We supply police and army bomb squads by catalogue and tender. They ask for a tracked bomb disposal robot that works where a person should not go, including inside buses, trains and aircraft.

1. Volume is 80 a year. Parts and assembly should stay under 35,000 euros each.
2. Stowed, it is at most 1,000 mm long. It drives along a 500 mm aisle and handles objects on the seats at either side. Anything tall folds down by hand.
3. Ready to run it weighs at most 80 kg, a lift for four people.
4. It drives at 6 km/h on the flat, climbs stairs of 40° and passes over a 50 mm hump.
5. It lifts 8 kg at full reach, at least 900 mm ahead of its front, and reaches 1.4 m up. Close in, it lifts 20 kg by a handle. It grips objects 200 mm wide.
6. If power fails, a raised load stays up, and the crew can free the battery with a hand tool.
7. It holds and aims the customer's disruptor, a barrel of 22 to 35 mm, and fires two shots separately.
8. The driver sees ahead, behind, at the gripper, along the disruptor, and from at least 650 mm above the floor. Control is by radio, or by cable with the radios silent.
9. It does two hours of mixed work on a 24 V pack that is changed without tools.
10. It stands rain, mud and hosing. Wheels and tracks are replaced in the field with simple tools.
11. Customers' accessories clamp to 25.4 mm T-slot profile.
12. We have a general machine shop with sheet metal, welding, printing and assembly. Suppliers cover castings, forgings, mouldings, rubber, extrusions, gears, springs, heat treatment, finishing, electronics and cable work.

# The design

**What the stairs, the aisle and the parcel ask**

I reckon with 68 kg. On 40° stairs the slope pulls 68 x 9.81 x sin 40° = 429 N. At the belt's 113.5 mm radius that is 49 N m, or 24 N m a side.

The arm decides more. The jaws hold 8 kg at 1.213 m from the shoulder, which is 95 N m. The links and hand, estimated at 12.8 kg, add 79 N m, so the shoulder needs 174 N m. The elbow needs about 98 N m. A 20 kg load at 338 mm from the wrist needs 66 N m, and about 70 with the hand's own weight.

**Six driven wheels inside two tracks**

Bare 220 mm wheels at 304.4 mm pitch leave gaps of 84 mm, into which a stair's edge can drop. A belt bridges them. Its flat run of 609 mm always spans two edges of 40° stairs, which lie about 296 mm apart at a rise of 190 mm. Driving only the rear wheel would be simpler, but a thrown track would then leave two driven wheels. Chains therefore join all three axles on each side.

Each side has a 300 W right-angle gearmotor, rated 17 N m with a peak of 60. Stairs use the range above the rating for a short time. The peak pulls 60 / 0.0274 = 2.2 kN in the chain, where an 06B-1 breaks at 8.9 kN. At 165 rpm the belt runs at 7.1 km/h.

The front axle sits in an eccentric carrier. Half a turn moves it 10 mm and takes up 20 mm of belt. The front chain has slack stored for the first 5 mm; after that it needs a longer link, fitted with the hull open. A hand-set bar with two rollers behind the stern guards against tipping backwards.

**A welded box with bolted lids**

Pan, sides, rim and decks hold about 3.5 litres of metal, or 9.5 kg of aluminium. Steel of the same gauge adds 18 kg and breaks the 80 kg limit. Thinner steel loses the depth for tapped threads. The hull is welded 5052, the decks are 6061 over an EPDM gasket, and two lengths of T-slot profile lie along the edges.

**The arm turns because the robot cannot**

The stowed robot is 894 by 438 mm, so its diagonal is 995 mm and it cannot turn in the aisle. A turret swings the arm 130° either way on a crossed roller bearing. The turret is rated at 70 N m, which holds the loaded arm on a side slope of about 23° (70 / 174 = sin 23.7°).

**Joints that hold without power**

A linear actuator cannot swing a simple pivot through the shoulder's 200°, which the arm needs to lie back over the hull. Precision gear joints are compact, but they run backwards under load and cost more. Worms with stock planetary motors suit the cost aim.

- Turret, elbow and wrist share one worm cartridge. Its 10 N m motor, at an efficiency of 0.5, gives 10 x 27 x 0.5 = 135 N m at the elbow and 130 at the wrist. Each motor has a spring brake, as a greased 5° worm may creep.
- At the shoulder that cartridge would also give 135 N m, short of 174. Two worms in series give 1.15 x 21 x 27 x 0.61 x 0.5 = 199 N m at 6° a second, and hold by themselves. A key in the first worm winds the arm by hand: 24 turns raise it 15°, clear of the battery.
- Roll gets 8 x 50 / 26 = 15 N m before losses. An 8 kg load 100 mm off centre asks 8 N m.
- One worm closes both fingers with 60 N m, or 60 / 2 / 0.226 = 133 N at each tip.
- Pan and tilt have 0.75 N m, enough for 1 kg held 76 mm off the axis.

A knock on a long arm would break teeth, so at turret, shoulder, elbow and wrist disc springs wedge the bronze wheel between two hardened cones. The shoulder slips near 300 N m and the elbow near 185. The links are 56 mm wide, in two milled 6061 halves with 3 mm walls. At the shoulder, 174 N m gives about 15 MPa, so stiffness and machining set the wall.

**Eyes, disruptor and battery**

A folding, telescopic mast carries a zoom camera 731 mm above the floor. Four more cameras look ahead, behind, at the claw and along the disruptor. Two wing screws clamp the barrel in a channel on the forearm. Two isolated firing circuits sit behind an arming key.

A lithium pack would save a few kilograms, but it needs protection electronics and dangerous-goods transport. The mass limit leaves room for two stock 12 V, 8 Ah lead-acid blocks. They drop through the rear deck in a keyed case, onto a self-aligning socket, and two thumb screws hold them.

**What 80 a year does to the pieces**

Track guides run to 2,560 a year and wheel cores to 480, so both are moulded in glass-filled nylon, with draft. Tyres and tracks are moulded rubber. The battery case and the shrouds are printed in PA12, as 80 pay for no tool. Most plates are laser-cut. Links, towers and housings are milled. Shafts and worms are turned, hardened and ground. Motors, bearings, seals, chains, cameras and radios are bought.

**Wires through the axes**

The arm's wires pass through the turret's 18 mm spindle bore and through 24 mm hollow pivots at shoulder and elbow. The claw's cable loops outside the forearm into the wrist's hollow shaft, and other loops feed the disruptor's sight and the mast. The arm parts at plugs near the elbow and wrist.

**Order of work**

The hull is welded and coated, then takes axles, motors, chains and boards. The arm is built on the bench with its turret deck and lowered in as one unit. The shoulder's gearbox cover waits until the clutch springs are set, because the shaft stands proud before that. Wheels, tracks and battery come last. In service, chains are tightened from outside with the decks shut. A wheel slides off its hexagon once the belt is unlaced and a linch pin is out.

**Check against the brief**

1. Cost: not costed; parts and assembly must be priced against 35,000 euros before release. Stock motors with worms, lead-acid blocks and printed cases serve it.
2. Size: met, 894 mm long of 1,000 allowed, and 438 mm wide in a 500 mm aisle. The turret serves both sides. The mast folds and the video antenna's post lifts out, both by hand.
3. Mass: met on the 68 kg estimate against 80, to be weighed.
4. Speed: met, 7.1 km/h against 6. The 50 mm hump is met with 64 mm under the jack screws' heads. Stairs are to be tested.
5. Reach: met, with the load's middle 1,037 mm ahead of the tracks and the tips 1,563 mm up. The jaws open to 250 mm at the tips, but on a 200 mm object each slants by 24° or more, so that grip is to be tested. Both lifts are to be tested too. With 8 kg ahead, the centre of mass stays an estimated 33 mm behind the front axle on level ground, to be reckoned again from weighed parts. Sideways, 8 kg would tip the robot from about 1.15 m, so the controller holds the reach to 0.9 m. At 20 kg it would tip from about 0.7 m, so the controller holds the reach to 0.55 m in every direction until the driver sets it for 8 kg. That doesn't guard the elbow: over the turret it bears 20 x 9.81 x 0.55 = 108 N m plus the forearm's weight, so the controller must limit its load too. Friction alone holds about 16 kg (2 x 0.6 x 133 N), hence the handle for 20.
6. Power failure: met for the arm by worms and brakes while its clutches grip (see the weak spots), and for the battery by the hand key, but missed for the claw. Grip and roll have no brake, so the claw's hold is to be tested. The grip's worm may creep too and drop a bomb, so both motors must get spring brakes before release. The model doesn't have them: their room in the wrist has to be worked out, and so have their wires, as cable, plugs and slip ring have too few free ways. The stowed elbow lies over the battery, so the arm must rise before a change.
7. Disruptor: two circuits and barrel size met. The wing screws are 30 mm long, as 25 mm would stop about 0.7 mm short of a 22 mm barrel. On a 35 mm barrel they press at its middle, so its hold must be worked out against the recoil and tested. Aim, by two lasers and the sight camera, is to be tested.
8. Views: met, with the high camera at 731 mm against 650. Radio and cable control are to be tested.
9. Running time: to be tested. The pack's 192 Wh shrink by about a quarter when drawn in two hours, which leaves 72 W on average; the loads must be summed against that. Change without tools: met while the pack can still raise the arm, so the controller must save that charge, which isn't in the model yet.
10. Hosing and field repair: to be tested.
11. Accessory rails: met, with two lengths of 25.4 mm profile.

Three weak spots remain. At a friction of 0.05 the shoulder clutch holds 190 N m against 174, the elbow's 115 against 98 and the wrist's 81 against 70, but the turret's only 67 against 70. Wear of 0.035 mm on each cone leaves the shoulder 171, the elbow 93 and the wrist, with its single spring, about 52, all short. All four need stronger springs before release, turret and wrist also more spring travel, and their teeth a new sum. All four are checked for slip at 1.25 times their loads, before delivery and at service, and none that slips goes out. The elbow's video line, the wrist loop and the mast cable bend tighter than usual practice and need wider loops or cable made for such bends, then a flex test. Milling the worm wheels' gaps one by one is slow.

design.py (build123d, millimetres) builds the pieces and their assembly, and ends with product, the parts list, where each made piece names the folder of its shop programs. Its other words: bodies: what moves as one, the first standing still; joins: how the copies of a body hold; joints: a tree, each at 0 in the pose drawn; stops: copies that meet at the end of a range; couples: gears, screws, belts and cables; rolls: how it runs on the floor; order: each copy with the way it comes from, and how far; show: about six seconds of the product at work; along: threaded on before the wire is fixed; yearly: how many are made in a year; spec: the ratings, loads, sizes and flows of such a product; drives: what moves each axis; tools: tool points with their payload; harnesses: wires and cables with their ends, holds and runs, cut to length; tolerances: datums, sizes and fits that matter, by piece. Part 1 of 8:

FILE: design.py
"""Tracked bomb disposal robot: six chain-driven wheels in two rubber tracks, a five-axis turret arm with a claw, and a camera mast.

x is forward, y is to the robot's left, z is up; the origin is on the floor under the middle axle.
In the frame of an arm link, X runs along the link and Z along its pitch axis, toward the robot's right.
"""
import math
from functools import cache
from types import SimpleNamespace as Sizes

from build123d import *


def across(width, middle=0):
    return middle - width / 2, middle + width / 2


def inside(limits, wall):
    return limits[0] + wall, limits[1] - wall


# ---- Stock and standards ----
FOIL, SKIN, SHEET, PLATE, HEAVY, SLAB = 1.9, 2.28, 3.04, 4.76, 6.35, 7.94  # sheet and plate gauges
LEAD_IN = 0.5  # chamfer on seats and shaft ends
SLIP = 0.04  # what a slip fit takes off the shaft
PRESS = 0.03  # what a press fit adds to it
BEARING_FIT = 0.01  # k5 journals are so much larger, N7 housings smaller
FLATS_PLAY = 0.08  # off a driving square or hexagon
COARSE = {2: 0.4, 2.5: 0.45, 3: 0.5, 4: 0.7, 5: 0.8, 6: 1, 8: 1.25, 10: 1.5, 12: 1.75}  # ISO 261 pitches
CORE = {2: 1.6, 2.5: 2.05, 3: 2.5, 4: 3.3, 5: 4.2, 6: 5, 8: 6.8, 10: 8.5, 12: 10.2}  # tap drills
CLEAR = {2: 2.4, 2.5: 2.9, 3: 3.4, 4: 4.5, 5: 5.5, 6: 6.6, 8: 9, 10: 11, 12: 12.5}  # ISO 273 clearance holes
CAP_HEAD = {2: (3.8, 1.5), 2.5: (4.5, 2), 3: (5.5, 2.5), 4: (7, 3), 5: (8.5, 4), 6: (10, 5), 8: (13, 6)}  # ISO 4762 head, key
LOW_KEY = {2.5: 1.5, 3: 2, 4: 2.5, 5: 3, 6: 4, 8: 5}  # key of button and countersunk heads
HEXAGON = {5: (8, 3.5), 6: (10, 4), 8: (13, 5.3), 10: (16, 6.4)}  # ISO 4017 width, height
BOTH = (-1, 1)
PRESSURE_ANGLE = 20
BACKLASH = 0.12  # off each gear's tooth

# ---- Hull ----
HULL_X, HULL_Y, CLEARANCE = 365, 135, 70  # half length, half width, ground clearance
BAY_Y = HULL_Y - HEAVY  # inside of the side plates
FLOOR = CLEARANCE + PLATE
RIM_T, RIM_TOP = 9.53, 198
WALL_TOP = RIM_TOP - RIM_T
GASKET_T, GASKET_FITTED, GASKET_LIP = 1.5, 1.2, 0.5
DECK_Z = RIM_TOP + GASKET_FITTED
DECK_TOP = DECK_Z + PLATE
STERN_SLOPE, BOW_SLOPE, HULL_BEND = 38, 53, 6
HULL_LINE = [(-HULL_X, WALL_TOP), (-HULL_X, CLEARANCE + STERN_SLOPE), (STERN_SLOPE - HULL_X, CLEARANCE),
             (HULL_X - BOW_SLOPE, CLEARANCE), (HULL_X, CLEARANCE + BOW_SLOPE), (HULL_X, WALL_TOP)]
DECK_SEAMS, SEAM_GAP = (-151.5, 85), 0.6
BAY_GAP = 1.5  # round the battery pack
BOARD_BAY, TURRET_BAY = ((-136, 67), across(224)), ((103, 347), across(224))
RIM_WINDOWS = [((-290, -180), (s * 85, s * 110)) for s in BOTH]
RAIL, RAIL_X, RAIL_Y = 25.4, (-296, 345), HULL_Y - 12.7  # one-inch T-slot profile
RAIL_SLOT = [(3.25, 12.7), (3.25, 10.5), (7.2, 10.5), (7.2, 8.9), (3, 4.7)]  # half a slot, from its mouth inward
RAIL_SEAT = 16.4  # height of the screw seats
RAIL_SCREWS = [(-280 + 100 * k, s * RAIL_Y) for s in BOTH for k in range(7)]
REAR_DECK_SCREWS = [(-356.5, -92), (-159, -92), (-159, 92)]
DECK_ROW = (-90, -30, 30, 90)
HATCH_SCREWS = [(x, y) for x in (-143.5, 76) for y in DECK_ROW]
TURRET_DECK_SCREWS = [(x, y) for x in (94, 356) for y in DECK_ROW]
ARM_REST_AT, ARM_REST_D, ARM_REST_H = (-68, 0), 54, 50
FRONT_CAMERA_AT, FRONT_CAMERA_NOSE = (HULL_X - PLATE, 0, 163), 30
FRONT_CAMERA_SCREWS = [(HULL_X, s * 24, FRONT_CAMERA_AT[2]) for s in BOTH]
FRONT_EYES, REAR_EYES = [(HULL_X, s * 95, 170) for s in BOTH], [(-HULL_X, s * y, z) for y, z in ((58, 160), (82, 132)) for s in BOTH]
SIDE_SCREWS = [(x, 179) for x in (-196, -178)]  # blank the holes for an accessory
BUMPER_Z, BUMPER, BUMPER_L = (130, 142.7), 25.4, 250
BUMPER_SCREWS = [(HULL_X - PLATE, y, sum(BUMPER_Z) / 2) for y in (-70, 0, 70)]
STERN_GLANDS, COAX_GLANDS = [[(-HULL_X, y, 174) for y in row] for row in ((99, 80, -88), (118, -114))]  # mast, rear camera, speaker; data and video antennas
STERN_SOCKETS = [(-HULL_X, s * 106, 146) for s in (1, -1)]  # charger, tether
POWER_SWITCH_AT, STOP_BUTTON_AT, PANEL_HOLE = (128, -42), (130, -84), 16

# ---- Battery pack ----
BLOCK = (151, 65, 95)  # sealed 12 V lead-acid block
TERMINAL, TERMINAL_STUD, TERMINAL_AT = (12, 3), (5, 7), (42 - BLOCK[0] / 2, 20)
PACK_X, PACK_W, PACK_Z, PACK_WALL, PACK_FLOOR = (-349.5, -167.5), 141.5, 96, 3, 100
PACK_FLANGE_X, PACK_FLANGE_W, PACK_FLANGE_T = (-364, -152.5), 145, 8
PACK_TOP = DECK_TOP + PACK_FLANGE_T
PACK_LID_H, PACK_HANDLE = 13, (125, 20, 43)  # handle: length, width, height; it takes a gloved hand
PACK_KEY, PACK_NOSE = 14, 4  # the front corners of pack and bay are cut off, so that it goes in one way only
PACK_SEAL, PACK_SEAL_SEAT = (3, 2), 1.4  # foam ring under the lid: width, thickness; depth of its rebate
PACK_VENT, PACK_VENT_AT = (3, 8, 2), (-290, 45)  # hole, membrane vent, its thickness: lets the blocks' gas out to the open air
PARTITION_X, PARTITION_TOP = (-190, -187.5), 185
PACK_PAD, PACK_PAD_FITTED = (70, 56, 4), 2.75  # foam under and round the blocks takes up their 2 mm either way
BLOCKS = [(PARTITION_X[0] - PACK_PAD_FITTED - BLOCK[0] / 2, s * BLOCK[1] / 2, PACK_FLOOR + PACK_PAD_FITTED) for s in BOTH]
BLOCK_TOP = BLOCKS[0][2] + BLOCK[2]
PACK_POSTS = [(x, s * 33) for x in (-325, -232) for s in BOTH]  # hold the blocks down
PACK_LID_SCREWS = [(x, s * 58) for x in (-355, -160.5) for s in BOTH]
PACK_THUMB_SCREWS = [(-356.5, 0), (-159.5, 0)]
DOCK_X, DOCK_NOSE, DOCK_EARS, DOCK_PAD = -179, (10, 28), 46, 104  # blind-mate connector
DOCK_W, DOCK_FUNNEL = 18, 3  # the funnel catches more than the pack's play in its bay
DOCK_SCREWS = [(DOCK_X, s * DOCK_EARS / 2) for s in BOTH]
FUSE_AT, FUSE, FUSE_LEADS, FUSE_NEST = (-193, -14, BLOCK_TOP), (40, 55, 20), 24, 7  # an in-line holder lies on the blocks, in a nest of the lid

# ---- Anti-flip bar ----
FLIP_PIVOT, FLIP_LENGTH, FLIP_FOLDED, FLIP_SWING = (-400, 92), 155, 100, 105
FLIP_RAISED = 65  # a middle lock hole holds the rollers 110 above the floor, for kerbs and the foot of a stair
FLIP_LOCK_R, FLIP_PIN, FLIP_T, FLIP_GAP = 24, 8, 12.7, 13.4
FLIP_CHEEK = [(-HULL_X, 187), (-HULL_X, 118), (-386, 76, 10), (-424, 72, 8), (-446, 94, 15), (-428, 140, 30), (-449, 176, 15), (-449, 222, 6), (-420, 208, 30)]
FLIP_ROOT_Z, FLIP_ROOT_L = (120, 186), 20
FLIP_ROOT_SCREWS = [(PLATE - HULL_X, 0, z) for z in (130, 153, 176)]
FLIP_CHEEK_SCREWS = [(-HULL_X - 11, z) for z in (141.5, 164.5)]
ROLLER_D, ROLLER_W, ROLLER_Y, ROLLER_AXLE, ROLLER_JOURNAL = 44, 20, 35, 16, 12

# ---- Wheels and tracks. Stations along an axle are measured from the robot's middle. ----
AXLE_PITCH, WHEEL_D, WHEEL_W, TRACK_Y = 304.4, 220, 56, 180
TYRE_SQUEEZE = 0.5  # the laced belt presses so far into the tyres
BELT_T, TRACK_W = 7, 76
CLEATS, CLEAT_H, CLEAT_BASE, CLEAT_TOP, CLEAT_SHOULDER = 32, 12, 36, 19, 7
LUG_W, LUG_H, LUG_T, LUG_SLOT, LUG_SLOT_AT = 22, 38.5, 6, (24, 8), 20  # a guide with two lugs lies in every second gap between the cleats
GUIDE_SPAN, GUIDE_BASE, GUIDE_TAPER, GUIDE_RIVETS = 72, 3, 0.8, across(44)
RIVET, RIVET_HEAD, RIVET_SUNK = 5, (12, 2), 1.8
BELT_GROOVE, BELT_GROOVES = (4, 1.2), 6  # across the inside, so many to a cleat: they let water and mud out from under the tyres
LACING, LACING_KNUCKLE, LACING_AT = (24, 72, 1), 8, 1.5  # hinged belt fastener: its plates, its knuckles, and its place in cleats
AXLE_Z = WHEEL_D / 2 + BELT_T + CLEAT_H
AXLES = (-AXLE_PITCH, 0, AXLE_PITCH)
TYRE_SHOULDER, TYRE_GROOVE, NOTCHES, NOTCH = 7, 1.5, 12, (8, 15, 13)  # notch: deep, wide, long
RIM_D, CORE_WALL, CORE_WEB, CORE_BOSS, RIBS, RIB_T = 172, 4, 6, 52, 5, 3  # the web's inner face lies CORE_WEB outboard of the middle
WHEEL_CIRCLE = 108
WHEEL_SLEEVE = (9, 14, CORE_WALL)  # takes each wheel bolt's clamp past the plastic web
WHEEL_TURNS = (3, 1, 4, 0, 2, 5)  # how the six wheels stand, in sprocket teeth
HUB_D, HUB_FLANGE, HUB_FLANGE_T, HUB_Y, HUB_HEX = 32, 122, 8, (176, 209), 19
AXLE_BEARING, AXLE_SEAL, AXLE_BEARINGS = (20, 42, 12), (25, 42, 7), (120, 142)  # 6004
AXLE_COLLAR = AXLE_BEARINGS[1] + AXLE_BEARING[2]
AXLE_Y, AXLE_TIP, AXLE_KEY, KEY_DEPTH = (89.3, 219), 16, (6, 6, 28), 3.5
KEYWAY_TOP = AXLE_BEARING[0] / 2 + 2.8  # DIN 6885
WHEEL_WASHER, LINCH_PIN, LINCH_RING = (17, 30, 2), 4.5, (25, 1.6)
LINCH_Y, LINCH_EYE = HUB_Y[1] + WHEEL_WASHER[2] + LINCH_PIN / 2 + 0.1, 15.8
CARRIER_D, CARRIER_FLANGE, CARRIER_FLANGE_T, CARRIER_CIRCLE = 50, 82, 6, 68
# The front axles run in eccentric carriers, drawn as for a new belt. Half a turn, bolted every 30 degrees, moves an axle 10 forward and takes up 20 mm of belt.
ECCENTRIC, ECCENTRIC_D, ECCENTRIC_FLANGE, ECCENTRIC_CIRCLE, ECCENTRIC_HOLES = 5, 60, 92, 80, 12
ECCENTRIC_SEAL = 66  # the O-ring's middle diameter
O_RING, O_RING_GROOVE = 2.5, (3.4, 1.9)  # cord; width and depth of its groove
SKIDS, SKID_SCREW_PITCH = (-AXLE_PITCH / 2, AXLE_PITCH / 2), 24
SKID_TOP, SKID_SHELF, SKID_FOOT, SKID_OUT, SKID_BEND = 150, 95, 54, 68, 4
SKID_LINE = [(0, SKID_TOP), (0, SKID_SHELF), (SKID_OUT, SKID_SHELF), (SKID_OUT, SKID_FOOT)]
SKID_WIDTHS = (44, 82, 122)  # tab, shelf, foot of the skirt

# ---- Chain drive ----
CHAIN_PITCH, ROLLER, CHAIN_INSIDE, CHAIN_OUTSIDE, CHAIN_PLATE = 9.525, 6.35, 5.72, 10.7, 8.26  # ISO 606 06B-1
SPROCKET_TEETH, SPROCKET_T, SPROCKET_HUB, SPROCKET_L = 18, 5.3, 34, 15.5
SPROCKET_R = CHAIN_PITCH / 2 / math.sin(math.pi / SPROCKET_TEETH)
OUTER_CHAIN_Y, INNER_CHAIN_Y = [AXLE_BEARINGS[0] - k * SPROCKET_L + SPROCKET_T / 2 for k in (1, 2)]
AXLE_SPAN, MOTOR_SPAN = 32, 19  # centre distances in pitches
CHAIN_SLACK = AXLE_SPAN * CHAIN_PITCH - AXLE_PITCH  # off each centre distance, for the welded hull's scatter
MOTOR_CENTRES = MOTOR_SPAN * CHAIN_PITCH - CHAIN_SLACK
GEARBOX, GEARBOX_Y, GEARBOX_HOLES = (80, 76, 66), 78, (60, 44)
DRIVE_MOTOR, DRIVE_BRAKE = (64, 110), (54, 35)  # diameter, length
DRIVE_Z = FLOOR + GEARBOX[1] / 2
MOTOR_CHAIN_DIP = math.degrees(math.asin((AXLE_Z - DRIVE_Z) / MOTOR_CENTRES))
DRIVE_X = AXLES[0] + MOTOR_CENTRES * math.cos(math.radians(MOTOR_CHAIN_DIP))
GEARBOX_SCREWS = [(x, s * y) for s in BOTH for x in across(GEARBOX_HOLES[0], DRIVE_X) for y in across(GEARBOX_HOLES[1], GEARBOX_Y - GEARBOX[2] / 2)]
GEARBOX_TRAVEL = (-1.2, 4.8)  # in its slots, which tighten the motor's chain by up to a pitch
GEARBOX_PLATE, GEARBOX_SEAL = (94, 68, 10), (85, 59, 10)  # a plate under the belly slides with each gearbox; the middle line of its O-ring runs round the slots
SLIPPER_W, SLIPPER_BACK, SLIPPER_SHOE, SLIPPER_CROWN = 40, 8, 15, 30
SLIPPER_LOW, SLIPPER_TRAVEL = -SPROCKET_R - CHAIN_PLATE / 2 - 0.05, 38  # the crown's lowest place under the axles; its travel takes up a pitch
JACK_OFFSET, JACK_SEAL = 9.5, (6, 12, 1.3)  # a screw from under the belly, so far beside the chain, sets each slipper
JACKS = [(x, s * (y + JACK_OFFSET)) for s in BOTH for x, y in zip(SKIDS, (OUTER_CHAIN_Y, INNER_CHAIN_Y))]
FRONT_CHAIN_RISE = 14.7  # degrees: the front chains' lower runs store an offset link for the eccentric's first 5 mm; a plain link in its place gives the other 5
# ---- Electronics in the hull ----
BOARD_T, BOARD_MARGIN, STANDOFF = 1.6, 4, 6
CONTROL_BOARD, JOINT_BOARD, DRIVE_BOARD = (160, 92), (160, 46), (150, 80)
CONTROL_BOARD_X, JOINT_BOARD_X, DRIVE_BOARD_X = -86, 40, 190  # each lies across the hull
TRAY_X, TRAY_W, TRAY_Z = (-134, 65), 164, FLOOR + GEARBOX[1]
TRAY_POSTS = [(x, s * y) for x, y in ((45, 77), (-66, 86)) for s in BOTH]
RADIO, RADIOS, RADIO_EARS = (38, 50, 14), [(-12, s * 42) for s in BOTH], 58
RADIO_SCREWS = [(x, y + s * RADIO_EARS / 2) for x, y in RADIOS for s in BOTH]
CONTACTOR, CONTACTOR_X = (34, 44, 34), 122
CONTACTOR_SCREWS = [(CONTACTOR_X, s * 15) for s in BOTH]
TRACK_BRIDGES = [(s * 50, 15) for s in BOTH]  # on the drive board
SPREADER, GAP_PAD = (38, 21), 1.5  # under each bridge, a block and a soft pad lead up to 20 W from its vias into the hull's floor


def board_holes(size):
    return [(x, y) for x in across(size[0] - 2 * BOARD_MARGIN) for y in across(size[1] - 2 * BOARD_MARGIN)]


CONTROL_BOARD_POSTS, JOINT_BOARD_POSTS, DRIVE_BOARD_POSTS = [
    [(middle - v, u) for u, v in board_holes(size)] for middle, size in ((CONTROL_BOARD_X, CONTROL_BOARD), (JOINT_BOARD_X, JOINT_BOARD), (DRIVE_BOARD_X, DRIVE_BOARD))]

# ---- Arm: axes and pose ----
TURRET_X, SHOULDER_Z, ARM_OFFSET = 258, 312, 3.5
UPPER_ARM, FOREARM = 413, 462
TURRET_TURN, SHOULDER_TURN, ELBOW_TURN, WRIST_TURN = -43, 123, -104, -61
TURRET_RANGE, SHOULDER_RANGE, ELBOW_RANGE, WRIST_RANGE = (-130, 130), (-20, 180), (-162, 98), (-90, 160)  # the claw is rolled upright for the wrist's last ten degrees
LINK_SIDE, LINK_WALL, LINK_GAP = 28, 3, 1  # half width, wall, gap to the next link
LINK_FLOOR, NEXT_LINK = LINK_SIDE - LINK_WALL, LINK_SIDE + LINK_GAP
CUTTER_R, DEEP_CUTTER_R = 3.3, 5.7  # inside corners

# ---- Worm drives. Stations are measured from the middle of the worm or of the wheel. ----
WORM = Sizes(module=2, d=23, length=28, neck=16, seat=21, bearing=(12, 28, 8), shimmed=-1, hexagon=7)  # turret, elbow, wrist; 7001 B
FINE_WORM = Sizes(module=1.5, d=18, length=20, neck=13, seat=14, bearing=(10, 26, 8), shimmed=1, hexagon=6)  # shoulder's first stage, grip; 7000 B
MAIN_WORM = Sizes(module=2.5, d=29, length=30, neck=21, seat=29, bearing=(15, 35, 11), shimmed=1, hexagon=12)  # shoulder; 7202 B
SHIM = 0.3  # behind one outer ring of each worm, chosen at assembly for 0 to 0.05 of end float
THRUST_BEARING, THRUST_RACE, WORM_BUSH = (10, 24, 4), 1, (10, 16, 8)  # AXK 1024 between two washers takes the arm's weight off the shoulder's worm
TURRET_SET = Sizes(worm=WORM, teeth=28, width=15, faces=across(15), hexagon=27, cone=(39.5, 8), thread=(25, 1.5), flange=52, spring=(25.4, 50, 2), dish=0.35, nut=(38, 7))
SHOULDER_SET = Sizes(worm=MAIN_WORM, teeth=27, width=20, faces=across(24), seat=36, hexagon=32, cone=(52, 7), bearing=(30, 47, 9), square=22, hub_end=40,
                     spring=(22.4, 50, 2.5), springs=4, dish=0.25, shim=(22, 32, 1.5))
ELBOW_SET = Sizes(worm=WORM, teeth=27, width=16, faces=(-8, 11), seat=29, hexagon=26, cone=(38, 7), bearing=(25, 37, 7), square=18, hub_end=33,
                  spring=(30.5, 60, 2.5), springs=2, dish=0.6, shim=(30, 42, 0.3))
WRIST_SET = Sizes(worm=WORM, teeth=26, width=16, faces=across(16), seat=26, hexagon=22, cone=(38, 10), thread=(20, 1), flange=51, bearing=ELBOW_SET.bearing, square=19,
                  spring=(20.4, 50, 2.5), dish=0.35, nut=(32, 6))
FINE_TEETH = 21
SOCKET_DEPTH, HAND_SOCKET = 13, 8  # of a worm's hexagons: for its motor, and for a key
# The wheels are throated and of wrought phosphor bronze, the worms hardened and polished; they run in polyglycol grease without solids. At the rated torques the
# mean flank pressure (ISO/TS 14521) is 500 to 670 MPa, of 760 allowed for 1500 hours, and the shear at the root under 80 MPa.
THROAT_ADDENDUM, RIM_ADDENDUM = 0.85, 1.2  # in modules: in a wheel's middle and beside its throat
# Slip clutches: disc springs (bore, outside, thickness; dish as fitted) wedge each wheel between two hardened and ground cones (diameter, half angle).
# 2 x force x 0.08 x radius / sin(angle) gives 105 N m at the turret, 300 at the shoulder, 185 at the elbow and 130 at the wrist. At a friction of only 0.05, shoulder
# and elbow still hold 190 and 115 N m, where 8 kg at full reach ask 174 and 98. Their springs stand in series, outside the grease, and lose 10% and 19% to 0.035 of
# wear on each cone; a shim sets them, under a washer that is screwed tight against the shaft's end. At turret and wrist a nut sets the spring.
CONE_GAP, CONE_WEAR, CONE_FLANGE_T = 1.4, 0.7, 3
CONE_STRETCH = 0.08  # off a wheel's bore: the cones widen the bronze by this much as the springs are set, and its throat then lies on the worm's centre
CONE_SHIM = 1  # behind the sliding cone of shoulder and elbow, chosen to centre the throat on the worm
SPACER_AT, HUB_START, HUB_END = 23, 25.5, 40  # along a pitch shaft
PITCH_BEARING, SHOULDER_BEARING = [SPACER_AT - drive.bearing[2] for drive in (ELBOW_SET, SHOULDER_SET)]
SHAFT_END = HUB_END - 0.4
DRIVE_HUB, HUB_LOBES, HUB_LOBE, DRIVE_HUB_FLANGE = 40, 6, 10, (53, 1.5)  # steel hubs, pressed into the links: their lobes bear under 30 MPa at the rated torques
HUB_PLAY, HUB_BAND = 0.03, 0.012  # off the square that such a hub slides on; plus or minus on each flat of both
ELBOW_TAIL_BEARING, ELBOW_TAIL_AT, ELBOW_WIRE_WAY = (20, 42, 12), -9, (12, 165)  # 6004; the wires pass under it through a gap in its seat (width, direction)
ELBOW_THRUST_WASHER = (29.3, 50, 0.91)  # between hub and upper arm: keeps the wheel on its worm's centre as the forearm lifts
ELBOW_MAGNET, ELBOW_MAGNET_AT, ELBOW_HEAD_SHIFT = (51, 55, 4), 11.4, -4.5
END_WASHER, MAGNET, MAGNET_AT, SHOULDER_MAGNET = (38, 4), (40, 46, 4), 11, (46, 52, 4)
WHEEL_PLANE = NEXT_LINK - HUB_START  # from a link's middle
WORM_BLOCK, BLOCK_TAIL, BLOCK_CORNER = (33, 43), 3, 6.5
BLOCK_X = (-WORM.seat - WORM.bearing[2], WORM.seat + WORM.bearing[2] + BLOCK_TAIL)
BLOCK_WINDOW = (across(40), (-30, 16))  # open on one side, so that the wheel can be wound in along its axis
BLOCK_SCREWS, BLOCK_DOWELS = [(-14, 12), (3, 12), (20, 12), (25.5, -12)], [(-22, 0), (26, 0)]
MOTOR_CIRCLE, MOTOR_PILOT, MOTOR_SHAFT = 26, (18, 2), (8, 4.5, 17)  # shaft: diameter, start of the hexagon, length
ARM_MOTOR, ARM_BRAKE, SHOULDER_MOTOR, CLAW_MOTOR = (35, 108), (22, 16), (32, 92), (32, 106)
MOTOR_PLATE_SCREWS = [(x, y) for x in across(25) for y in across(35)]
READ_HEAD, READ_HEAD_X, READ_HEAD_SCREWS = (13, 24, 7.5), -30.1, [(-32.5, s * 8) for s in BOTH]
TRUNNION, TRUNNION_BUSH = (24, 30), (34, 4, 40)  # bore and outside; the bush's outside, length and flange


def centres(worm, teeth):
    return (worm.d + worm.module * teeth) / 2


def block_at(drive):
    return Pos(0, centres(drive.worm, drive.teeth))


# ---- Turret ----
DISC_D, DISC_Z = 172, (205.5, 216)
SLEW, SLEW_Z, SLEW_SPLIT, SLEW_CIRCLES = (55, 120, 15), 192.5, 85, (65, 105)  # crossed roller bearing
SLEW_TOP, SLEW_SEAL = SLEW_Z + SLEW[2], (120, 135, 7)
STOP_SLEEVE, STOP_GROOVE, STOP_OVERRUN = (5.3, 9, 4), (10, 3.5), 3  # one screw of the outer ring stands proud and runs in a groove
CUP_D, CUP_Z, CUP_CIRCLE = 165, 184.5, 150
MOUNT_SCREWS = [(CUP_CIRCLE / 2 * math.cos(math.radians(a)), CUP_CIRCLE / 2 * math.sin(math.radians(a))) for a in (-45, 45, 90, 180)]
MOUNT_Z = CUP_Z - PLATE
TURRET_WHEEL_Z = MOUNT_Z - WORM_BLOCK[1] / 2
SPINDLE_BORE, SPINDLE_PILOT, SPINDLE_D, SPINDLE_FLANGE, SPINDLE_CIRCLE = 18, 24, 32, (53, 5), 44
SPINDLE_LIP = 3  # stands above the disc, so that no water runs down the bore
TOWER_R, TOWER_FOOT, TOWER_WALL = 43, DISC_Z[1] - SHOULDER_Z, 6
RIGHT_TOWER, LEFT_TOWER, TOWER_COVER_T = 75.5, -69, 3.5  # where the towers end
TOWER_COVER_SCREWS = [(0, 40), (40, 0), (-40, 0), (-40, -56), (39.5, -78), (-5, -90)]
RIGHT_TOWER_BOLTS, LEFT_TOWER_BOLTS = [(x, z) for x in across(73) for z in (42, 66)], [(6, -63), (33, -37), (33, -62)]
TOWER_BOLT_SEAT = 211
SHOULDER_PLANE = NEXT_LINK + HUB_START - LINK_GAP
MAIN_WORM_Y = -centres(MAIN_WORM, SHOULDER_SET.teeth)
FIRST_STAGE, FIRST_WHEEL_D, FIRST_WHEEL_W = (-24.5, MAIN_WORM_Y - centres(FINE_WORM, FINE_TEETH)), 34.5, 9
HAND_PLUG, HAND_PLUG_WALL = (10, 14, 1.2), 1.5  # closes the hole over the first worm's key socket: hole, lips, their thickness
WORM_CAP_X, WORM_CAP_H = TOWER_R - 3, 45
WORM_CAP_SCREWS = [(TOWER_R, y, z) for y in across(32, MAIN_WORM_Y) for z in across(32, SHOULDER_PLANE)]
SHOULDER_TAIL_BEARING = (20, 37, 9)  # 6904
SHOULDER_SENSOR_AT, SHOULDER_SENSOR = (0, sum(SHOULDER_MAGNET[:2]) / 4), (8, 16)
SHROUD_LINE, SHROUD_WALL = [(TOWER_R, TOWER_FOOT), (TOWER_R, -63), (10, -48), (-45, -48), (-45, TOWER_FOOT)], 2.5
SHROUD_LAP, SHROUD_FOOT = 6, 13  # its halves part over the turret's axis and are drawn off fore and aft
SHROUD_SCREWS = [(x, s * 9) for x in (SHROUD_LINE[0][0] + 8, SHROUD_LINE[-1][0] - 8) for s in BOTH]
LAMPS, LAMP_D = [(TOWER_R, -80, s * 12) for s in BOTH], 16

# ---- Upper arm, cranks and forearm ----
ELBOW_IN_ARM = Pos(UPPER_ARM, 0, WHEEL_PLANE) * Rot(0, 0, 5)  # the worms lie along the links' tapering edges
WRIST_IN_FOREARM = Pos(FOREARM, 0, -WHEEL_PLANE) * Rot(180, 0, 0) * Rot(0, 0, 11)
SHOULDER_R, JOINT_R, BOSS_R, NOSE_BOSS = 31, 33, 5.4, (32, 15)
HEEL_R = BLOCK_CORNER + LINK_WALL + 0.8
ELBOW_HEEL, WRIST_HEEL = [tuple((joint * block_at(drive) * Pos(BLOCK_X[1] - BLOCK_CORNER, WORM_BLOCK[0] / 2 - BLOCK_CORNER)).position)[:2]
                          for joint, drive in ((ELBOW_IN_ARM, ELBOW_SET), (WRIST_IN_FOREARM, WRIST_SET))]
ARM_LINE = [(0, 0, SHOULDER_R), (UPPER_ARM, 0, JOINT_R), (UPPER_ARM + NOSE_BOSS[0], NOSE_BOSS[1], BOSS_R), (*ELBOW_HEEL, HEEL_R)]
CRANK_LINE, CRANK_OUT, CRANK_FLOOR, CRANK_WALL = [(0, 0, 39), (158, 27, 19)], 47.7, 5.5, 7
CRANK_BOLTS, CRANK_WIRE_HOLE, CRANK_PAD_R = [(114, 21), CRANK_LINE[1][:2]], (136, 24), 16
PLUG_WAY = 21  # passes the forearm's plugs into the left crank
FOREARM_LINE = [(*CRANK_BOLTS[0], 18), (*WRIST_HEEL, HEEL_R), (FOREARM + NOSE_BOSS[0], -NOSE_BOSS[1], BOSS_R), (FOREARM, 0, JOINT_R), (175, 27, 22)]


def flank(first, second, x, inset):
    """The point at x that lies inset from the edge between two circles of an outline."""
    (x0, y0, r0), (x1, y1, r1) = first, second
    share = (x - x0) / (x1 - x0)
    return x, y0 + (y1 - y0) * share - math.copysign(1, x1 - x0) * (r0 + (r1 - r0) * share - inset)


ARM_FRONT, ARM_BACK, FOREARM_BELLY, FOREARM_BACK = ARM_LINE[:2], (ARM_LINE[3], ARM_LINE[0]), FOREARM_LINE[:2], FOREARM_LINE[3:]
ARM_SCREWS = [ARM_LINE[2][:2], *[flank(*ARM_FRONT, x, BOSS_R) for x in (52, 266, 368)], *[flank(*ARM_BACK, x, BOSS_R) for x in (52, 260)]]
ARM_DOWELS = [flank(*ARM_FRONT, x, BOSS_R) for x in (41, 316)]
ARM_BOARD_AT, ARM_BOARD_Z = (161, 4), -20
ARM_HATCH_X = (70, 252)
ARM_VENT, ARM_VENT_AT = (6, 10, 16), (*flank(*ARM_FRONT, 64, 0), 12)  # thread, body, height
ARM_HATCH_SCREWS = [flank(*edge, x, BOSS_R) for edge in (ARM_FRONT, ARM_BACK) for x in range(77, 246, 56)]
FOREARM_SCREWS = [FOREARM_LINE[2][:2], *[flank(*FOREARM_BELLY, x, BOSS_R) for x in (151, 236, 300)], *[flank(*FOREARM_BACK, x, BOSS_R) for x in (236, 330, 420)]]
FOREARM_DOWELS = [flank(*FOREARM_BELLY, 172, BOSS_R), flank(*FOREARM_BACK, 372, BOSS_R)]
FOREARM_HOLLOW, FOREARM_DUCT, DUCT_DEPTH = 216, [(*CRANK_WIRE_HOLE, PLUG_WAY / 2 + 0.5), (225, 14, 17), (186, 35, 9)], 9
FOREARM_GLAND, WRIST_SOCKET, TOOL_PIVOT = (187, 36), (FOREARM - 48, -4), (200, 8)
TOOL_DOWEL, TOOL_DOWELS = (5, 16), [(x, TOOL_PIVOT[1] + 5.5) for x in across(19, TOOL_PIVOT[0])]  # keep the bracket on its line
SHELL_SUNK, BEARING_PAD = 6, 41.4
DOWEL, DOWEL_SLIP = (4, 8), 4.1  # pressed into one piece, and the hole in the other
CRANK_COVER_SCREWS = [(-35, -6), *[flank(*edge, x, 3.3) for edge in (CRANK_LINE, CRANK_LINE[::-1]) for x in (22, 128)]]
WRIST_TAIL_BEARING, WRIST_THREAD, WRIST_NUT, WRIST_BORE = (15, 28, 7), (15, 1), (25, 5), 10  # 6902 and KM2

# ---- Wrist and claw. Stations are measured along the claw from the wrist's axis. ----
CLAW_Z = -74  # the claw's axis lies on the forearm's left
WRIST_TOP, WRIST_BOTTOM, WRIST_SIDE, WRIST_WALL = 33, -59, -101, 3.5
WRIST_FRONT, WRIST_FRONT_WALL = 74, 6
WRIST_LINE = [(-21, 0, WRIST_TOP), (-34, WRIST_BOTTOM + 22, 22), (WRIST_FRONT + 9, WRIST_BOTTOM + 9, 9), (WRIST_FRONT + 9, WRIST_TOP - 9, 9)]
WRIST_COVER_SCREWS = [(-32, 26.3), (50, 28.5), (-50.3, -14), (71, -12), (71, -29)]
WRIST_GROMMET, GROMMET = (13, WRIST_TOP, CLAW_Z - 16), (3.2, 8, 11)
ROLL_MODULE, ROLL_TEETH, PINION_TEETH, ROLL_GEAR_X = 1, 50, 26, (76, 86)
ROLL_TURN = 3 * 360 / ROLL_TEETH
PINION_Y = -ROLL_MODULE * (ROLL_TEETH + PINION_TEETH) / 2
ROLL_BEARING, ROLL_BEARINGS = (40, 52, 7), (88, 109)  # 6808
ROLL_BLOCK_END, ROLL_BLOCK_STEP, ROLL_BLOCK_CHIN, ROLL_SCREW_SEAT = 117, 94, -30, 88
ROLL_BLOCK_SCREWS = [(y, z) for y in (26, -51) for z in (-40, CLAW_Z - 20)]
SPINDLE_NOSE, CLAW_CIRCLE = (103, 113), 34  # the roll spindle's end wall
CLAW_SCREWS = [(CLAW_CIRCLE / 2 * math.cos(math.radians(a)), CLAW_CIRCLE / 2 * math.sin(math.radians(a))) for a in (-25, 0, 25, 155, 180, 205)]
ROLL_RING, ROLL_RING_X, ROLL_RING_BACK = (28, 12), -23, 6  # slip ring
ROLL_RING_ARM, ROLL_RING_STAY = (WRIST_WALL - WRIST_TOP, 0, ROLL_RING[1] / 2), (ROLL_RING_X + ROLL_RING[1] / 2, WRIST_TOP, CLAW_Z)
CLAW_BODY_X, CLAW_BODY, CLAW_SLOT_X, CLAW_SLOT, CLAW_SCREW_SEAT = (119, 168), (68, 50), 132, 32, 126
CLAW_CAP, CLAW_CAP_SCREWS = (31, 8), [(y, z) for y in across(18) for z in across(41)]
FINGER_X, FINGER_Y, FINGER_PIN, FINGER_GAP, FINGER_DOWELS = 150, centres(FINE_WORM, FINE_TEETH), 8, 22, across(17)
FINGER_BORE = FINGER_PIN + 0.03  # the bronze wheel runs on a stock m6 pin, which is pressed into the claw's body
FINGER_DOWEL, FINGER_DOWEL_HOLE = (4.01, 30), 3.99  # an m6 pin and an undersize reamer
GRIP_TAIL = 20.5  # the grip worm reaches back to its motor
GUARD_GAP, GUARD_WALL, GUARD_SCREW = 0.45, 2, (138, 6, CLAW_BODY[1] / 2 - 3)  # two guards keep the grease in the grip's mesh and the grit out
FINGER_HUB, FINGER_END = 14, 150
FINGER_LINE = [(7.5, -11.8), (70, 30, 38), (FINGER_END, -7), (FINGER_END, 12), (62, 63, 14), (-8.2, 11.3)]
FINGER_SLOTS, FINGER_SLOT, FINGER_SLOT_TURN = [(25, 17.5), (45, 32)], (19, 7), 35
FINGER_HOLES, FINGER_KNEE, JAW_SCREWS = [(84 + 14 * k, 37 - 7.3 * k) for k in range(3)], (65, 50), [(130, 13), (143, 6.2)]
JAW_FACE, JAW_END, PAD_T = -17.75, 226, 2
JAW_LINE = [(FINGER_END + 0.3, JAW_FACE), (JAW_END, JAW_FACE), (JAW_END, -10, 2), (184, -7, 60), (FINGER_END + 0.3, 13, 3)]
GRIP_RANGE = (-1.2, 31.5)  # 250 between the tips
CLAW_CAMERA, CLAW_CAMERA_X, CLAW_CAMERA_RISE, CLAW_CAMERA_SCREWS = (38, 28, 30), 102, 11, [(97.5, s * 8) for s in BOTH]

# ---- Tool bracket on the forearm ----
TOOL_POST, CRADLE_Z = 36, (58, 88)
CRADLE_X, CRADLE_Y, CRADLE_LIP, CRADLE_WALL = (232, 404), (-8, 48), 9, 7
CRADLE_WING_SCREWS, CRADLE_SCREW_L = [(x, CRADLE_Y[0], CRADLE_Z[0] + 5.5) for x in (272, 322)], 30
SIGHT_X, SIGHT_Y, SIGHT_DEPTH, SIGHT_WALL = (308, 408), (-34, 74), 28, 5
SIGHT_MIDDLE = CRADLE_Z[1] + (SIGHT_DEPTH + LINK_WALL) / 2
SIGHT_SCREWS = [(x, y) for x in (330, 372) for y in (10, 30)]
SIGHT_COVER_SCREWS = [(x, y) for x in inside(SIGHT_X, 4.5) for y in inside(SIGHT_Y, 4.5)]
LASERS, LASER = [(SIGHT_X[1], y, SIGHT_MIDDLE) for y in (48, -18)], (20, 125)
LASER_LOCKS = [(x - 4, y + s * 6, z) for s, (x, y, z) in zip(BOTH, LASERS[::-1])]  # where screws through the box's lower and upper edge bear on the lasers' noses
SIGHT_CAMERA_AT, SIGHT_SOCKET_AT = (SIGHT_X[1], 15, SIGHT_MIDDLE), (SIGHT_X[0], 56, SIGHT_MIDDLE)
ARMING_KEY_AT, ARMING_KEY_DEPTH = (384, SIGHT_Y[1], SIGHT_MIDDLE), 18
FIRING_POSTS, FIRING_POST = [(x, SIGHT_Y[0], SIGHT_MIDDLE) for x in (340, 354, 372, 386)], (8, 10, 11, 16)  # two circuits: thread, its length, cap, height
FIRING_BOARD, FIRING_BOARD_AT = (78, 76), (357, 16, CRADLE_Z[1] + LINK_WALL + STANDOFF)

# ---- Camera mast. X and Y are measured from its axis, heights from the floor. ----
MAST_AT = (-350, 102)
FOOT_X, FOOT_W, FOOT_GAP, FOOT_BASE, FOOT_TOP = (-20, 42), 54, 38.5, 10, 365
FOOT_BRIDGE_X, FOOT_BRIDGE_Z = (-28, -19.2), (308, 340)
FOOT_SCREWS = [(MAST_AT[0] + x, MAST_AT[1]) for x in (-6, 28)]
MAST_PIVOT, MAST_LOCK, MAST_PIN, MAST_FOLD = (27, 250), (27, 352), 8, 84
MAST_PIN_GRIP = 50  # its balls lock in a counterbore, so that its tip stays clear of the battery pack
FOLD_STOP_R, FOLD_STOP_SLOT, FOLD_LOCK_R = 24, 9, 39  # behind the pivot: a screw head in a slot ends the fold, and the pin moves to a second hole to lock it
HEEL_X, HEEL_W, HEEL_Z = (-19, 36), 38, (241, 365)
LOWER_TUBE, LOWER_TUBE_Z, UPPER_TUBE, UPPER_TUBE_Z = (31.75, 3), (300, 520), (25.4, 3.2), (320, 607)
MAST_TRAVEL, MAST_STOP_Z = 150, 335  # a screw in a slot ends the travel
COLLAR_D, COLLAR_Z, COLLAR_LUG, CLAMP_SLIT = 41, (495, 545), (42, 19), 5
COLLAR_SEATS, COLLAR_CUT = [(-32, COLLAR_LUG[1] / 2, z) for z in (506, 534)], 8
CLAMP_D, CLAMP_LUG = 46, (34, 21)
CLAMP_SCREW = (-27, -CLAMP_LUG[1] / 2, SLAB / 2)
STUB_ARM, STUB_Z, STUB_TURN, STUB = 58, 481, 62, (30, 56)
REAR_CAMERA, REAR_CAMERA_AT, REAR_CAMERA_DIP = (44, 40, 40), (-56, 0, 402), 25

# ---- Pan-tilt head. Heights are measured from the pan box's underside. ----
HEAD_Z, PAN_X, PAN_Y, PAN_H, PAN_FLOOR, PAN_WALL = 615, across(44), (-36, 76), 39, 14, 3.5
PAN_BEARING, PAN_MODULE, PAN_TEETH, PAN_GEAR_Z = (17, 26, 5), 1, 28, (15, 20)  # 6803
SPIGOT_SCREWS, SPIGOT_END = (-16, -34), -42
PAN_RING, PAN_RING_FOOT = (12.5, 20), -8  # capsule slip ring: diameter and top; bottom
PAN_LID_SCREWS = [(x, y) for x in across(35) for y in (-31.5, 14)]
PAN_GROMMET = (0, PAN_Y[0], 27)
PAN_BOX_SCREWS = [[(x, y, 11) for y in (-10, 19, 41)] for x in PAN_X]  # blank the holes for an accessory
HEAD_MOTOR, HEAD_MOTOR_SHAFT, HEAD_MOTOR_CAN, HEAD_MOTOR_NOSE = (24, 32, 18), (5, 6), (16, 18), 11
HEAD_MOTOR_SCREWS = [(-8, -6), (8, -6), (0, 6)]
TILT_ARM_Y, TILT_AXIS, TILT_TURN, TILT_RANGE = (38, 72), 116, 3, (-90, 45)
TILT_ARM_Z, TILT_ARM_BASE = (PAN_H + SHEET, TILT_AXIS + 28), 9
TILT_ARM_SCREWS, TILT_WIRE_HOLE = [(-15, 44), (15, 44), (-15, 62)], (12, 60)
TILT_COVER_SCREWS = [(-17, TILT_AXIS + 23), (17, TILT_AXIS + 23), (0, TILT_ARM_Z[0] + 4.5)]
TILT_BEARING, TILT_FLANGE, TILT_CIRCLE = (12, 21, 5), (30, 4), 22  # 6801
TILT_LAND, TILT_CLIP, TILT_GROOVE = 2, (11.5, 14.9, 1), 1.1  # a land parts the outer rings, and a DIN 471 ring holds the hub in
TILT_CLIP_AT = TILT_FLANGE[1] + 1 + 2 * TILT_BEARING[2] + TILT_LAND
CASE, CASE_WALL, CASE_R, CASE_X, CASE_END = 63.5, 3.5, 4, (-62, 48), 3
CASE_PLUG = CASE - 2 * CASE_WALL - 0.3
CASE_Y = TILT_ARM_Y[0] - 1 - TILT_FLANGE[1] - CASE / 2
HOOD, WINDOW, ZOOM = (56, 12), (50, 2), (88, 50, 52)
CASE_BACK_SPIGOT = 9
CASE_BACK_SCREWS = [(CASE_X[0] + CASE_BACK_SPIGOT / 2, y) for y in across(36)]
ZOOM_SCREWS = [(x, 0) for x in (-28, 12)]

# ---- Video antenna and speaker ----
POST_AT, POST_FOOT, POST_FOOT_H, POST_D, POST_TOP = (-322, -122), (46, 25), 9, 19.05, 412
POST_SOCKET, POST_SOCKET_TOP, POST_KNOB_Z, POST_BOTTOM = 25, 335, 322, 285
POST_SCREWS = [(POST_AT[0] + s * 18, POST_AT[1]) for s in BOTH]
ANTENNA, ANTENNA_OFFSET = (24, 158), (-6, -21)
SPEAKER_BOX_X, SPEAKER_BOX_Y, SPEAKER_BOX_H, SPEAKER_WALL = (-346, -290), (-106, -76), 96, 2.5
SPEAKER_BOX_SCREWS = [(x, sum(SPEAKER_BOX_Y) / 2 + y) for x, y in ((-284, -7), (-284, 7))]
SPEAKER, SPEAKER_Z, MICROPHONE, MICROPHONE_Z = (40, 14), 66, (9.7, 5), 30

# ---- Wiring ----
GLAND_BORE, SCREENED, COAX, GLAND_GRIP = 4.6, 5.3, 2.8, 10
TIE_MOUNT, TIE_SLOT = (12.5, 4), (3.4, 1.4)
WRIST_BUSH_Z, WRIST_BUSH_L, AFT_TIES_X = -30, 10, -299
M12_COLLAR, M12_NOSE, M12_PLUG, M12_ELBOW = 4, (12, 12), (15, 48), (22, 30)  # IEC 61076-2-101; the angled plug: height of its outlet, reach
WRIST_PLUG_TURN = -115

# ---- Screws: standard, thread, length ----
SCREWS = {
    "Deck screw": ("ISO7380", 5, 14), "Rail screw": ("ISO4762", 5, 30), "Bumper screw": ("ISO4762", 6, 16), "Arm rest screw": ("ISO4762", 6, 16),
    "Front camera screw": ("ISO7380", 4, 12), "Pack screw": ("TAPPING", 2.9, 9.5), "Dock screw": ("ISO10642", 4, 12),
    "Flip root screw": ("ISO7380", 6, 16), "Flip cheek bolt": ("ISO4762", 6, 35), "Flip pivot bolt": ("ISO4762", 8, 40), "Roller screw": ("ISO7380", 8, 12),
    "Carrier screw": ("ISO7380", 5, 12), "Axle screw": ("ISO7380", 6, 16), "Wheel bolt": ("DIN6921", 8, 12), "Skid screw": ("ISO7380", 5, 8),
    "Slipper screw": ("ISO7380", 5, 25), "Jack screw": ("ISO4017", 6, 70), "Gearbox screw": ("ISO10642", 6, 20), "Side screw": ("ISO7380", 8, 10), "Tray post screw": ("ISO7380", 4, 12),
    "Floor screw": ("ISO10642", 4, 12), "Board screw": ("ISO7380", 3, 6), "Radio screw": ("ISO7380", 3, 6),
    "Motor screw": ("ISO10642", 3, 10), "Motor plate screw": ("ISO4762", 3, 10), "Block screw": ("ISO10642", 4, 10), "Turret block screw": ("ISO10642", 4, 12),
    "Read head screw": ("ISO7380", 3, 12), "Shell screw": ("ISO4762", 4, 30), "Cover screw": ("ISO7380", 3, 8), "Shaft screw": ("ISO10642", 8, 20),
    "Crank bolt": ("ISO10642", 8, 20), "Worm cap screw": ("ISO10642", 4, 10), "Tower bolt": ("ISO7380", 6, 14), "Shroud screw": ("ISO7380", 3, 8), "Guard screw": ("TAPPING", 2.9, 13),
    "Spindle screw": ("ISO4762", 4, 12), "Outer ring screw": ("ISO4762", 5, 16), "Inner ring screw": ("ISO10642", 5, 20), "Cup screw": ("ISO10642", 6, 14),
    "Mount screw": ("ISO4762", 5, 12), "Turret stop screw": ("ISO4762", 5, 20),
    "Roll block screw": ("ISO4762", 4, 20), "Claw screw": ("ISO4762", 3, 20), "Grip motor screw": ("ISO10642", 3, 16), "Claw cap screw": ("ISO4762", 4, 12),
    "Finger screw": ("ISO7380", 4, 12), "Slip ring stay": ("ISO7380", 3, 8), "Claw camera screw": ("ISO4762", 3, 20), "Tool pivot bolt": ("ISO4017", 10, 80),
    "Sight screw": ("ISO7380", 5, 10), "Lower laser screw": ("ISO4762", 3, 16), "Upper laser screw": ("ISO4762", 3, 25),
    "Foot screw": ("ISO4762", 6, 25), "Mast pivot bolt": ("ISO4762", 8, 55), "Mast stop screw": ("ISO4026", 4, 6), "Collar screw": ("ISO4762", 5, 20),
    "Clamp screw": ("ISO4762", 4, 20), "Rear camera screw": ("ISO7380", 4, 16), "Spigot screw": ("ISO7380", 4, 8), "Head motor screw": ("ISO10642", 3, 8),
    "Tilt arm screw": ("ISO10642", 4, 10), "Camera screw": ("ISO7380", 3, 8), "Tilt hub screw": ("ISO7380", 3, 8), "Post screw": ("ISO4762", 5, 25),
    "Antenna plate screw": ("ISO10642", 5, 16), "Speaker box screw": ("ISO7380", 4, 8), "Fold stop screw": ("ISO4762", 5, 6), "Pan box screw": ("ISO7380", 4, 6),
}

CUT = Mode.SUBTRACT
ON, UNDER = (Align.CENTER, Align.CENTER, Align.MIN), (Align.CENTER, Align.CENTER, Align.MAX)
PX, NX, PY, NY, PZ, NZ = (1, 0, 0), (-1, 0, 0), (0, 1, 0), (0, -1, 0), (0, 0, 1), (0, 0, -1)
HERE = Location()


# ==== Planes, patterns and features ====
def at_z(z):
    return Plane.XY.offset(z)


def at_x(x):
    """Sketch plane with axes Y, Z; it extrudes toward +X."""
    return Plane.YZ.offset(x)


def at_y(y):
    """Sketch plane with axes X, Z; it extrudes toward -Y."""
    return Plane.XZ.offset(-y)


def seat(point, out, x_way=None):
    """The place at a point of a face, with Z out of the face."""
    return Plane(point, x_dir=x_way, z_dir=out).location


def spot(frame, *point):
    """A point of a frame, in the frame that this one stands in."""
    return tuple((frame * Pos(*point)).position)


def way(frame, direction):
    return tuple((frame * Pos(*direction)).position - frame.position)


def bolt_circle(d, count, z, start=0):
    turns = [math.radians(start + 360 * k / count) for k in range(count)]
    return [(d / 2 * math.cos(t), d / 2 * math.sin(t), z) for t in turns]


def raised(points, z):
    return [(p[0], p[1], z) for p in points]


def outline(*corners, mode=Mode.ADD):
    """Sketches a polygon; a corner (x, y, r) is rounded."""
    with BuildSketch(mode=Mode.PRIVATE) as shape:
        Polygon(*[c[:2] for c in corners], align=None)
        for x, y, radius in [c for c in corners if len(c) == 3]:
            fillet(shape.vertices().sort_by_distance((x, y))[0], radius)
    face = shape.face()
    add(face if face.normal_at().Z > 0 else -face, mode=mode)


def patch(xs, ys, radius=0, mode=Mode.ADD):
    """Sketches a rectangle between two pairs of limits."""
    with Locations((sum(xs) / 2, sum(ys) / 2)):
        if radius:
            RectangleRounded(abs(xs[1] - xs[0]), abs(ys[1] - ys[0]), radius, mode=mode)
        else:
            Rectangle(abs(xs[1] - xs[0]), abs(ys[1] - ys[0]), mode=mode)


def wrap(circles, inset=0, mode=Mode.ADD):
    """Sketches the taut band round circles (x, y, r), listed anticlockwise."""
    hubs = [(Vector(x, y), r - inset) for x, y, r in circles]
    pairs = list(zip(hubs, hubs[1:] + hubs[:1]))
    normals = [math.degrees(math.atan2((b - a).Y, (b - a).X) - math.acos((ra - rb) / (b - a).length)) for (a, ra), (b, rb) in pairs]
    rim = lambda hub, angle: hub[0] + Vector(hub[1], 0).rotate(Axis.Z, angle)
    with BuildSketch(mode=Mode.PRIVATE) as shape:
        with BuildLine():
            for k, (hub, following) in enumerate(pairs):
                before, after = normals[k - 1], normals[k]
                ThreePointArc(rim(hub, before), rim(hub, before + (after - before) % 360 / 2), rim(hub, after))
                Line(rim(hub, after), rim(following, after))
        make_face()
    add(shape.sketch, mode=mode)


def journal_of(bearing):
    return bearing[0] + BEARING_FIT


def housing_of(bearing):
    return bearing[1] - BEARING_FIT


def turned(*corners, mode=Mode.ADD):
    """Revolves a section about Z. Its corners are (diameter, z), or (diameter, z, chamfer)."""
    with BuildSketch(Plane.XZ, mode=Mode.PRIVATE) as section:
        Polygon(*[(c[0] / 2, c[1]) for c in corners], align=None)
        for d, z, size in [c for c in corners if len(c) == 3]:
            chamfer(section.vertices().sort_by_distance((d / 2, z))[0], size)
    revolve(section.sketch, axis=Axis.Z, mode=mode)


def boss(points, out, d, height):
    with Locations(*[seat(p, out) for p in points]):
        Cylinder(d / 2, height, align=ON)


def drill(points, out, d, depth):
    with Locations(*[seat(p, out) for p in points]):
        Cylinder(d / 2, depth, align=UNDER, mode=CUT)


def bore(points, out, d, depth, lead_in=LEAD_IN):
    """A seat with its lead-in chamfer."""
    drill(points, out, d, depth)
    with Locations(*[seat(p, out) for p in points]):
        Cone(d / 2, d / 2 + lead_in, lead_in, align=UNDER, mode=CUT)


def tap(points, out, m, depth):
    """Blind threads; the tap drill goes two pitches deeper."""
    drill(points, out, CORE[m], depth + 2 * COARSE[m])
    drill(points, out, m, depth)


def countersink(points, out, m, depth):
    """Clearance holes for ISO 10642 heads."""
    bore(points, out, CLEAR[m], depth, (2.24 * m - CLEAR[m]) / 2)


def counterbore(points, out, m, depth, sunk):
    """Clearance holes for ISO 4762 heads."""
    drill(points, out, CLEAR[m], depth)
    drill(points, out, CAP_HEAD[m][0] + 0.5, sunk)


def folded(corners, thickness, radius):
    """Sketches the section of a bent sheet. Its one face follows the corners, and the metal lies on their left."""
    points = [Vector(*c) for c in corners]
    lefts = [(b - a).normalized().rotate(Axis.Z, 90) for a, b in zip(points, points[1:])]
    near, far = [], []
    for point, a, b in zip(points, lefts[:1] + lefts, lefts + lefts[-1:]):
        other, turn = point + (a + b) * (thickness / (1 + a.dot(b))), a.cross(b).Z
        radii = ((), ()) if abs(turn) < 1e-6 else ((radius + thickness,), (radius,))[::1 if turn > 0 else -1]
        near.append((point.X, point.Y, *radii[0]))
        far.append((other.X, other.Y, *radii[1]))
    outline(*near, *far[::-1])


def gear_section(module, teeth, z, turn=0):
    """Involute teeth, the first on +X."""
    pitch, angle = module * teeth / 2, math.radians(PRESSURE_ANGLE)
    base, root, tip = pitch * math.cos(angle), pitch - 1.25 * module, pitch + module
    involute = lambda a: math.tan(a) - a
    half = lambda r: (math.pi * module / 2 - BACKLASH) / (2 * pitch) + involute(angle) - involute(math.acos(base / max(r, base))) + 0.26 * max(base - r, 0) / r
    point = lambda r, side: Vector(r, 0).rotate(Axis.Z, side * math.degrees(half(r)))
    foot = base if base > root + 0.05 else root
    with BuildSketch(at_z(z), mode=Mode.PRIVATE) as section:
        with BuildLine(mode=Mode.PRIVATE) as tooth:
            for side in BOTH:
                ThreePointArc(point(foot, side), point(pitch, side), point(tip, side))
                if foot > root:
                    Line(point(root, side), point(foot, side))
            ThreePointArc(point(tip, -1), point(tip, 0), point(tip, 1))
            Line(point(root, 1), point(root, -1).rotate(Axis.Z, 360 / teeth))
        add(Face(Wire([edge.rotate(Axis.Z, turn + 360 * k / teeth) for k in range(teeth) for edge in tooth.edges()])))
    return section.sketch


# ==== Standard parts ====
@cache
def make_screw(standard, m, length):
    with BuildPart() as screw:
        tip = [(0, -length), (m, -length, 0.12 * m)]
        if standard == "ISO4762":
            top, key = m, CAP_HEAD[m][1]
            turned(*tip, (m, 0), (CAP_HEAD[m][0], 0), (CAP_HEAD[m][0], top, 0.1 * m), (0, top))
        elif standard == "ISO7380":
            top, key = 0.55 * m, LOW_KEY[m]
            turned(*tip, (m, 0), (1.9 * m, 0), (1.9 * m, 0.08 * m), (1.6 * m, 0.3 * m), (0.8 * m, top), (0, top))
        elif standard == "ISO10642":
            top, key = 0, LOW_KEY[m]
            turned(*tip, (m, -0.62 * m), (2.24 * m, 0), (0, 0))
        elif standard == "ISO4026":
            top, key = 0, m / 2
            turned(*tip, (m, 0), (0, 0))
        elif standard == "TAPPING":
            top, key = 0.75 * m, 0.7 * m
            turned(*tip, (m, 0), (1.9 * m, 0), (1.9 * m, top, 0.25 * m), (0, top))
        else:
            flange = [(2.25 * m, 0), (2.25 * m, 0.15 * m), (1.5 * m, 0.3 * m), (0, 0.3 * m)] if standard == "DIN6921" else [(0, 0)]
            top, key = HEXAGON[m][1] + flange[-1][1], None
            turned(*tip, (m, 0), *flange)
            with BuildSketch():
                RegularPolygon(HEXAGON[m][0] / 2, 6, major_radius=False)
            extrude(amount=top)
        if key:
            with BuildSketch(at_z(top)):
                RegularPolygon(key / 2, 6, major_radius=False)
            extrude(amount=-0.44 * m, mode=CUT)
    return screw.part


@cache
def make_ring(bore_d, outer_d, width):
    """A washer, sleeve or magnet ring."""
    with BuildPart() as ring:
        turned((bore_d, 0), (outer_d, 0), (outer_d, width), (bore_d, width))
    return ring.part


def make_circlip(bore_d, outer_d, width):
    with BuildPart() as clip:
        add(make_ring(bore_d, outer_d, width))
        Box(outer_d, 1.5, width, align=(Align.MIN, Align.CENTER, Align.MIN), mode=CUT)
    return clip.part


@cache
def make_nut(m, width, height):
    with BuildPart() as nut:
        with BuildSketch():
            RegularPolygon(width / 2, 6, major_radius=False)
            Circle(m / 2, mode=CUT)
        extrude(amount=height)
    return nut.part


def make_lock_nut(m, width, height):
    """ISO 7040."""
    with BuildPart() as nut:
        add(make_nut(m, width, height))
        turned((m, height), (0.94 * width, height), (0.8 * width, height + 0.3 * m), (m, height + 0.3 * m))
    return nut.part


@cache
def make_dowel(d, length):
    with BuildPart() as dowel:
        turned((0, 0), (d, 0, 0.1 * d), (d, length, 0.1 * d), (0, length))
    return dowel.part


@cache
def make_key(width, height, length):
    """DIN 6885 A; it lies along Z, its underside on x = 0."""
    with BuildPart() as key:
        with BuildSketch(at_x(0)):
            SlotOverall(length, width, rotation=90)
        extrude(amount=height)
    return key.part
